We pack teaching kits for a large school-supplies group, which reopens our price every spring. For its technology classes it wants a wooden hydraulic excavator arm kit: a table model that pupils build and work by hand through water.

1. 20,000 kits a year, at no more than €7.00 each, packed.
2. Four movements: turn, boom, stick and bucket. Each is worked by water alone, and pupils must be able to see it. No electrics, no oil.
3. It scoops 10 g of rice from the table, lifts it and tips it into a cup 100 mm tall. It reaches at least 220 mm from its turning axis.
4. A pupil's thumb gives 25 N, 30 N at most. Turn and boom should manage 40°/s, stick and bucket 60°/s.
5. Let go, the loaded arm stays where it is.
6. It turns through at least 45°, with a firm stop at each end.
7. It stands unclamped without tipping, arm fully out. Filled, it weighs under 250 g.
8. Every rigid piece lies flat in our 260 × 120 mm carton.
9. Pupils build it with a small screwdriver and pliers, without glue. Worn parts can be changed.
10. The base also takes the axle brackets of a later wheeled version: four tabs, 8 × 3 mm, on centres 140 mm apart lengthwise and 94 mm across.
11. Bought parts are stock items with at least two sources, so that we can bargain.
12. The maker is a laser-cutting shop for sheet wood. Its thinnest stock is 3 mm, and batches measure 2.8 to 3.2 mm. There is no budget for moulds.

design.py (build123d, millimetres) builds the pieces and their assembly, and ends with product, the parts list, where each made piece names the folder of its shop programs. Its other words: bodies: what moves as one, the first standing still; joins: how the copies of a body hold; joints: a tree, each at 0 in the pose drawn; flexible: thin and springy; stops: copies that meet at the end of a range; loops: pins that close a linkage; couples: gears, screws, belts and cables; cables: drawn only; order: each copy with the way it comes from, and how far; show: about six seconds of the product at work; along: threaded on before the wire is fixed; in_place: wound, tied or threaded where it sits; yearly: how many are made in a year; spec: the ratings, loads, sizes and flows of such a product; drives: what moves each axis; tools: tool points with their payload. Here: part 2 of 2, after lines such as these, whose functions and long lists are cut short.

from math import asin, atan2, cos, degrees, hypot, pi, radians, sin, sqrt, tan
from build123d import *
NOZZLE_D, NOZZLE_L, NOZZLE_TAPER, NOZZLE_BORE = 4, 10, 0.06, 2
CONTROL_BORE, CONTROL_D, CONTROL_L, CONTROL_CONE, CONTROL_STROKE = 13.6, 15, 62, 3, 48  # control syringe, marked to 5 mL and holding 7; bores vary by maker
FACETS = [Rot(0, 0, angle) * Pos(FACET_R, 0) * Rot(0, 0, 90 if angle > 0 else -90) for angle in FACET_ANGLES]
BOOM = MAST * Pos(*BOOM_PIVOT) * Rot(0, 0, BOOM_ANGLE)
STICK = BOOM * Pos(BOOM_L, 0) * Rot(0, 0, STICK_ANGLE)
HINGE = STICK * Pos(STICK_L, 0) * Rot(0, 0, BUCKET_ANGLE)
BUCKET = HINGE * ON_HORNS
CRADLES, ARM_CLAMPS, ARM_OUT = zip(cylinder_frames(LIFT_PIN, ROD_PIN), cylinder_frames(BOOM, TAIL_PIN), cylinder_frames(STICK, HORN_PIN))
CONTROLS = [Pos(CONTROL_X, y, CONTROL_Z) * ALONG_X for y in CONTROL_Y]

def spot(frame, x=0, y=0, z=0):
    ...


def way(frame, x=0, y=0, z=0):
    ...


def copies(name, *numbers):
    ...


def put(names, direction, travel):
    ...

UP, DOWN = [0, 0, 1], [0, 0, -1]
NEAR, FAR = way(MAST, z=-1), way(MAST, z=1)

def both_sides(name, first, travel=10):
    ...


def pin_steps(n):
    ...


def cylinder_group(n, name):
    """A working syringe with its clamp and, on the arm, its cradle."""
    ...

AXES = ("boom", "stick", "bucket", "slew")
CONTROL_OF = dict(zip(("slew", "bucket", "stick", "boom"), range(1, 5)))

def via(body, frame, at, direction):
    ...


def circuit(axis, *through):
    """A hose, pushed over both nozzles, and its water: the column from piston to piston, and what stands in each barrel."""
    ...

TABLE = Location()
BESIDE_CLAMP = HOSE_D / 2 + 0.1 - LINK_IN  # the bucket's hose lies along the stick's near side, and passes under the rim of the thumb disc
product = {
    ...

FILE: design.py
    # No electrics: four closed circuits of dyed water, each a control syringe, a silicone hose of 4.5 x 2.5 and a working syringe, at 1.4 bar (1.7 at most).
    # Pink slews, violet curls the bucket, red folds the stick, green lifts the boom.
    # The hoses are cut to 35, 395, 225 and 200, which is more than their longest ways; the spare length lies in their bows over the base.
    "cables": [
        *circuit("slew"),
        *circuit("bucket",
                 via("base", TABLE, (59, 6, 11), (-1, 0.4, 0.1)),
                 via("turntable", TABLE, (24, 11, 37), (-0.55, -0.3, 1)),
                 via("boom cylinder", CRADLES[0], (-10, 19.5, 1.5), (1, 0.47, -0.33)),
                 via("stick cylinder", CRADLES[1], (10, -1.6, -2), (1, 0.3, 0.03)),
                 via("stick cylinder", CRADLES[1], (68, 1, -6.3), (1, 0.05, 0.03)),
                 via("stick rod", ARM_CLAMPS[1], (-8.2, -6.2, BESIDE_CLAMP), (1, -0.36, 0.02)),
                 via("stick", STICK, (-16, 8.3, -2.9), (0.55, 0.84, 0.62))),
        *circuit("stick", via("base", TABLE, (44, 17, 31), (-1, 0, 1))),
        *circuit("boom", via("base", TABLE, (68, 22, 9), (-1, -0.2, 0)), via("turntable", TABLE, (23, 12, 23), (-0.9, -0.5, 1))),
    ],
    "order": [
        # On the bench, each control is filled and its hose bled, nozzle up, and both are pushed through the holder's wall
        {"group": "controls", "steps": [{"put": ["Holder wall-1"]},
                                        *(put([f"Control barrel-{n}", f"Control piston-{n}", f"Control plunger-{n}"], [1, 0, 0], 60) for n in CONTROL_OF.values())]},
        # The full hoses of boom, stick and slew go on now, behind the cradle ends, while these plungers are loose and shut;
        # drawn out to their pins later, they take water from their controls
        *(cylinder_group(n, f"{axis} cylinder") for n, axis in enumerate(AXES, 1)),
        {"put": ["Base-1"]},
        put(copies("Pad", 1, 2, 3, 4), DOWN, 10),
        put("Pivot screw-1", DOWN, 20),
        put("Pivot nut-1", UP, 16),
        put("Stop key-1", UP, 10),
        {"group": "turntable", "steps": [{"put": ["Turntable ring-1"]}, put("Turntable-1", UP, 10), put(copies("Mast foot", 1, 2), UP, 10), put(copies("Foot screw", 1, 2), UP, 15)]},
        put("@turntable", UP, 16),
        put("Pivot washer-1", UP, 12),
        put("Pivot lock nut-1", UP, 12),
        {"group": "mast", "steps": [{"put": ["Spacer-1"]}, *both_sides("Mast side", 1), *both_sides("Spacer screw", 1)]},
        put("@mast", UP, 12),
        put(copies("Mast screw", 1, 2), DOWN, 15),  # through the base's arc slots
        put("@boom cylinder", way(CRADLES[0], 1), 70),
        *pin_steps(1),
        put("@stick cylinder", way(CRADLES[1], y=1), 30),
        *both_sides("Boom side", 1),
        *pin_steps(2),
        *pin_steps(3),
        {"group": "stick", "steps": [{"put": copies("Spacer", 2, 3)}, *both_sides("Stick side", 1), *both_sides("Spacer screw", 3), *both_sides("Spacer screw", 5)]},
        put("@stick", way(BOOM, 1), 50),
        put("@bucket cylinder", way(CRADLES[2], y=1), 30),
        *pin_steps(4),
        *pin_steps(5),
        {"group": "bucket", "steps": [{"put": ["Bucket top-1"]}, put(copies("Bucket horn", 1, 2), way(HINGE, -1), 35), put("Bucket upper back-1", way(BUCKET * FACETS[1], y=-1), 10),
                                      put("Bucket side-2", FAR, 10), put(["Bucket back-1", "Bucket lip-1"], NEAR, 10), put("Bucket side-1", NEAR, 10),
                                      *both_sides("Bucket screw", 1), *both_sides("Bucket screw", 3)]},
        put("@bucket", way(STICK, 1), 40),
        *pin_steps(6),
        *pin_steps(7),
        put(copies("Bridge post", 1, 2), UP, 10),
        put(copies("Bridge screw", 1, 3), DOWN, 10),
        put(["@slew cylinder", "@controls"], UP, 25),  # together, as the slew's short hose joins them
        put("Bridge cap-1", UP, 10),
        put(copies("Bridge screw", 2, 4), UP, 10),
        {"put": ["Cable tie-1"], "in_place": "tied"},
        put(copies("Holder end", 1, 2), UP, 25),
        put(copies("Holder screw", 1, 3), DOWN, 10),
        put("Holder lid-1", UP, 10),
        put(copies("Holder screw", 2, 4), UP, 10),
        # Last, the bucket's full hose is threaded up the arm and pushed on with the bucket tipped right out, which shuts its plunger
    ],
    "show": [
        {"move": {"slew": 20, "stick": 12}, "seconds": 0.8},
        {"move": {"boom": -40}, "seconds": 1.1},
        {"move": {"stick": 0, "bucket": -20}, "seconds": 0.5},
        {"move": {"boom": -42, "stick": -18, "bucket": -54}, "seconds": 0.7},
        {"move": {"boom": 0, "stick": -42}, "seconds": 1.1},
        {"move": {"slew": -24}, "seconds": 1.1},
        {"move": {"stick": 0, "bucket": 0}, "seconds": 0.9},
        {"move": {"slew": 0}, "seconds": 0.7},
    ],
    "spec": {
        "grams": 190,  # an estimate for the filled kit; about 35 of it are water and hoses, which are no pieces here
        "flows": [{"of": "water", "bar": 1.7, "in": spot(control, z=CONTROL_CONE + 2 - CONTROL_L), "out": spot(control, z=1 - CONTROL_L - NOZZLE_L), "bore": NOZZLE_BORE} for control in CONTROLS],
    },
}
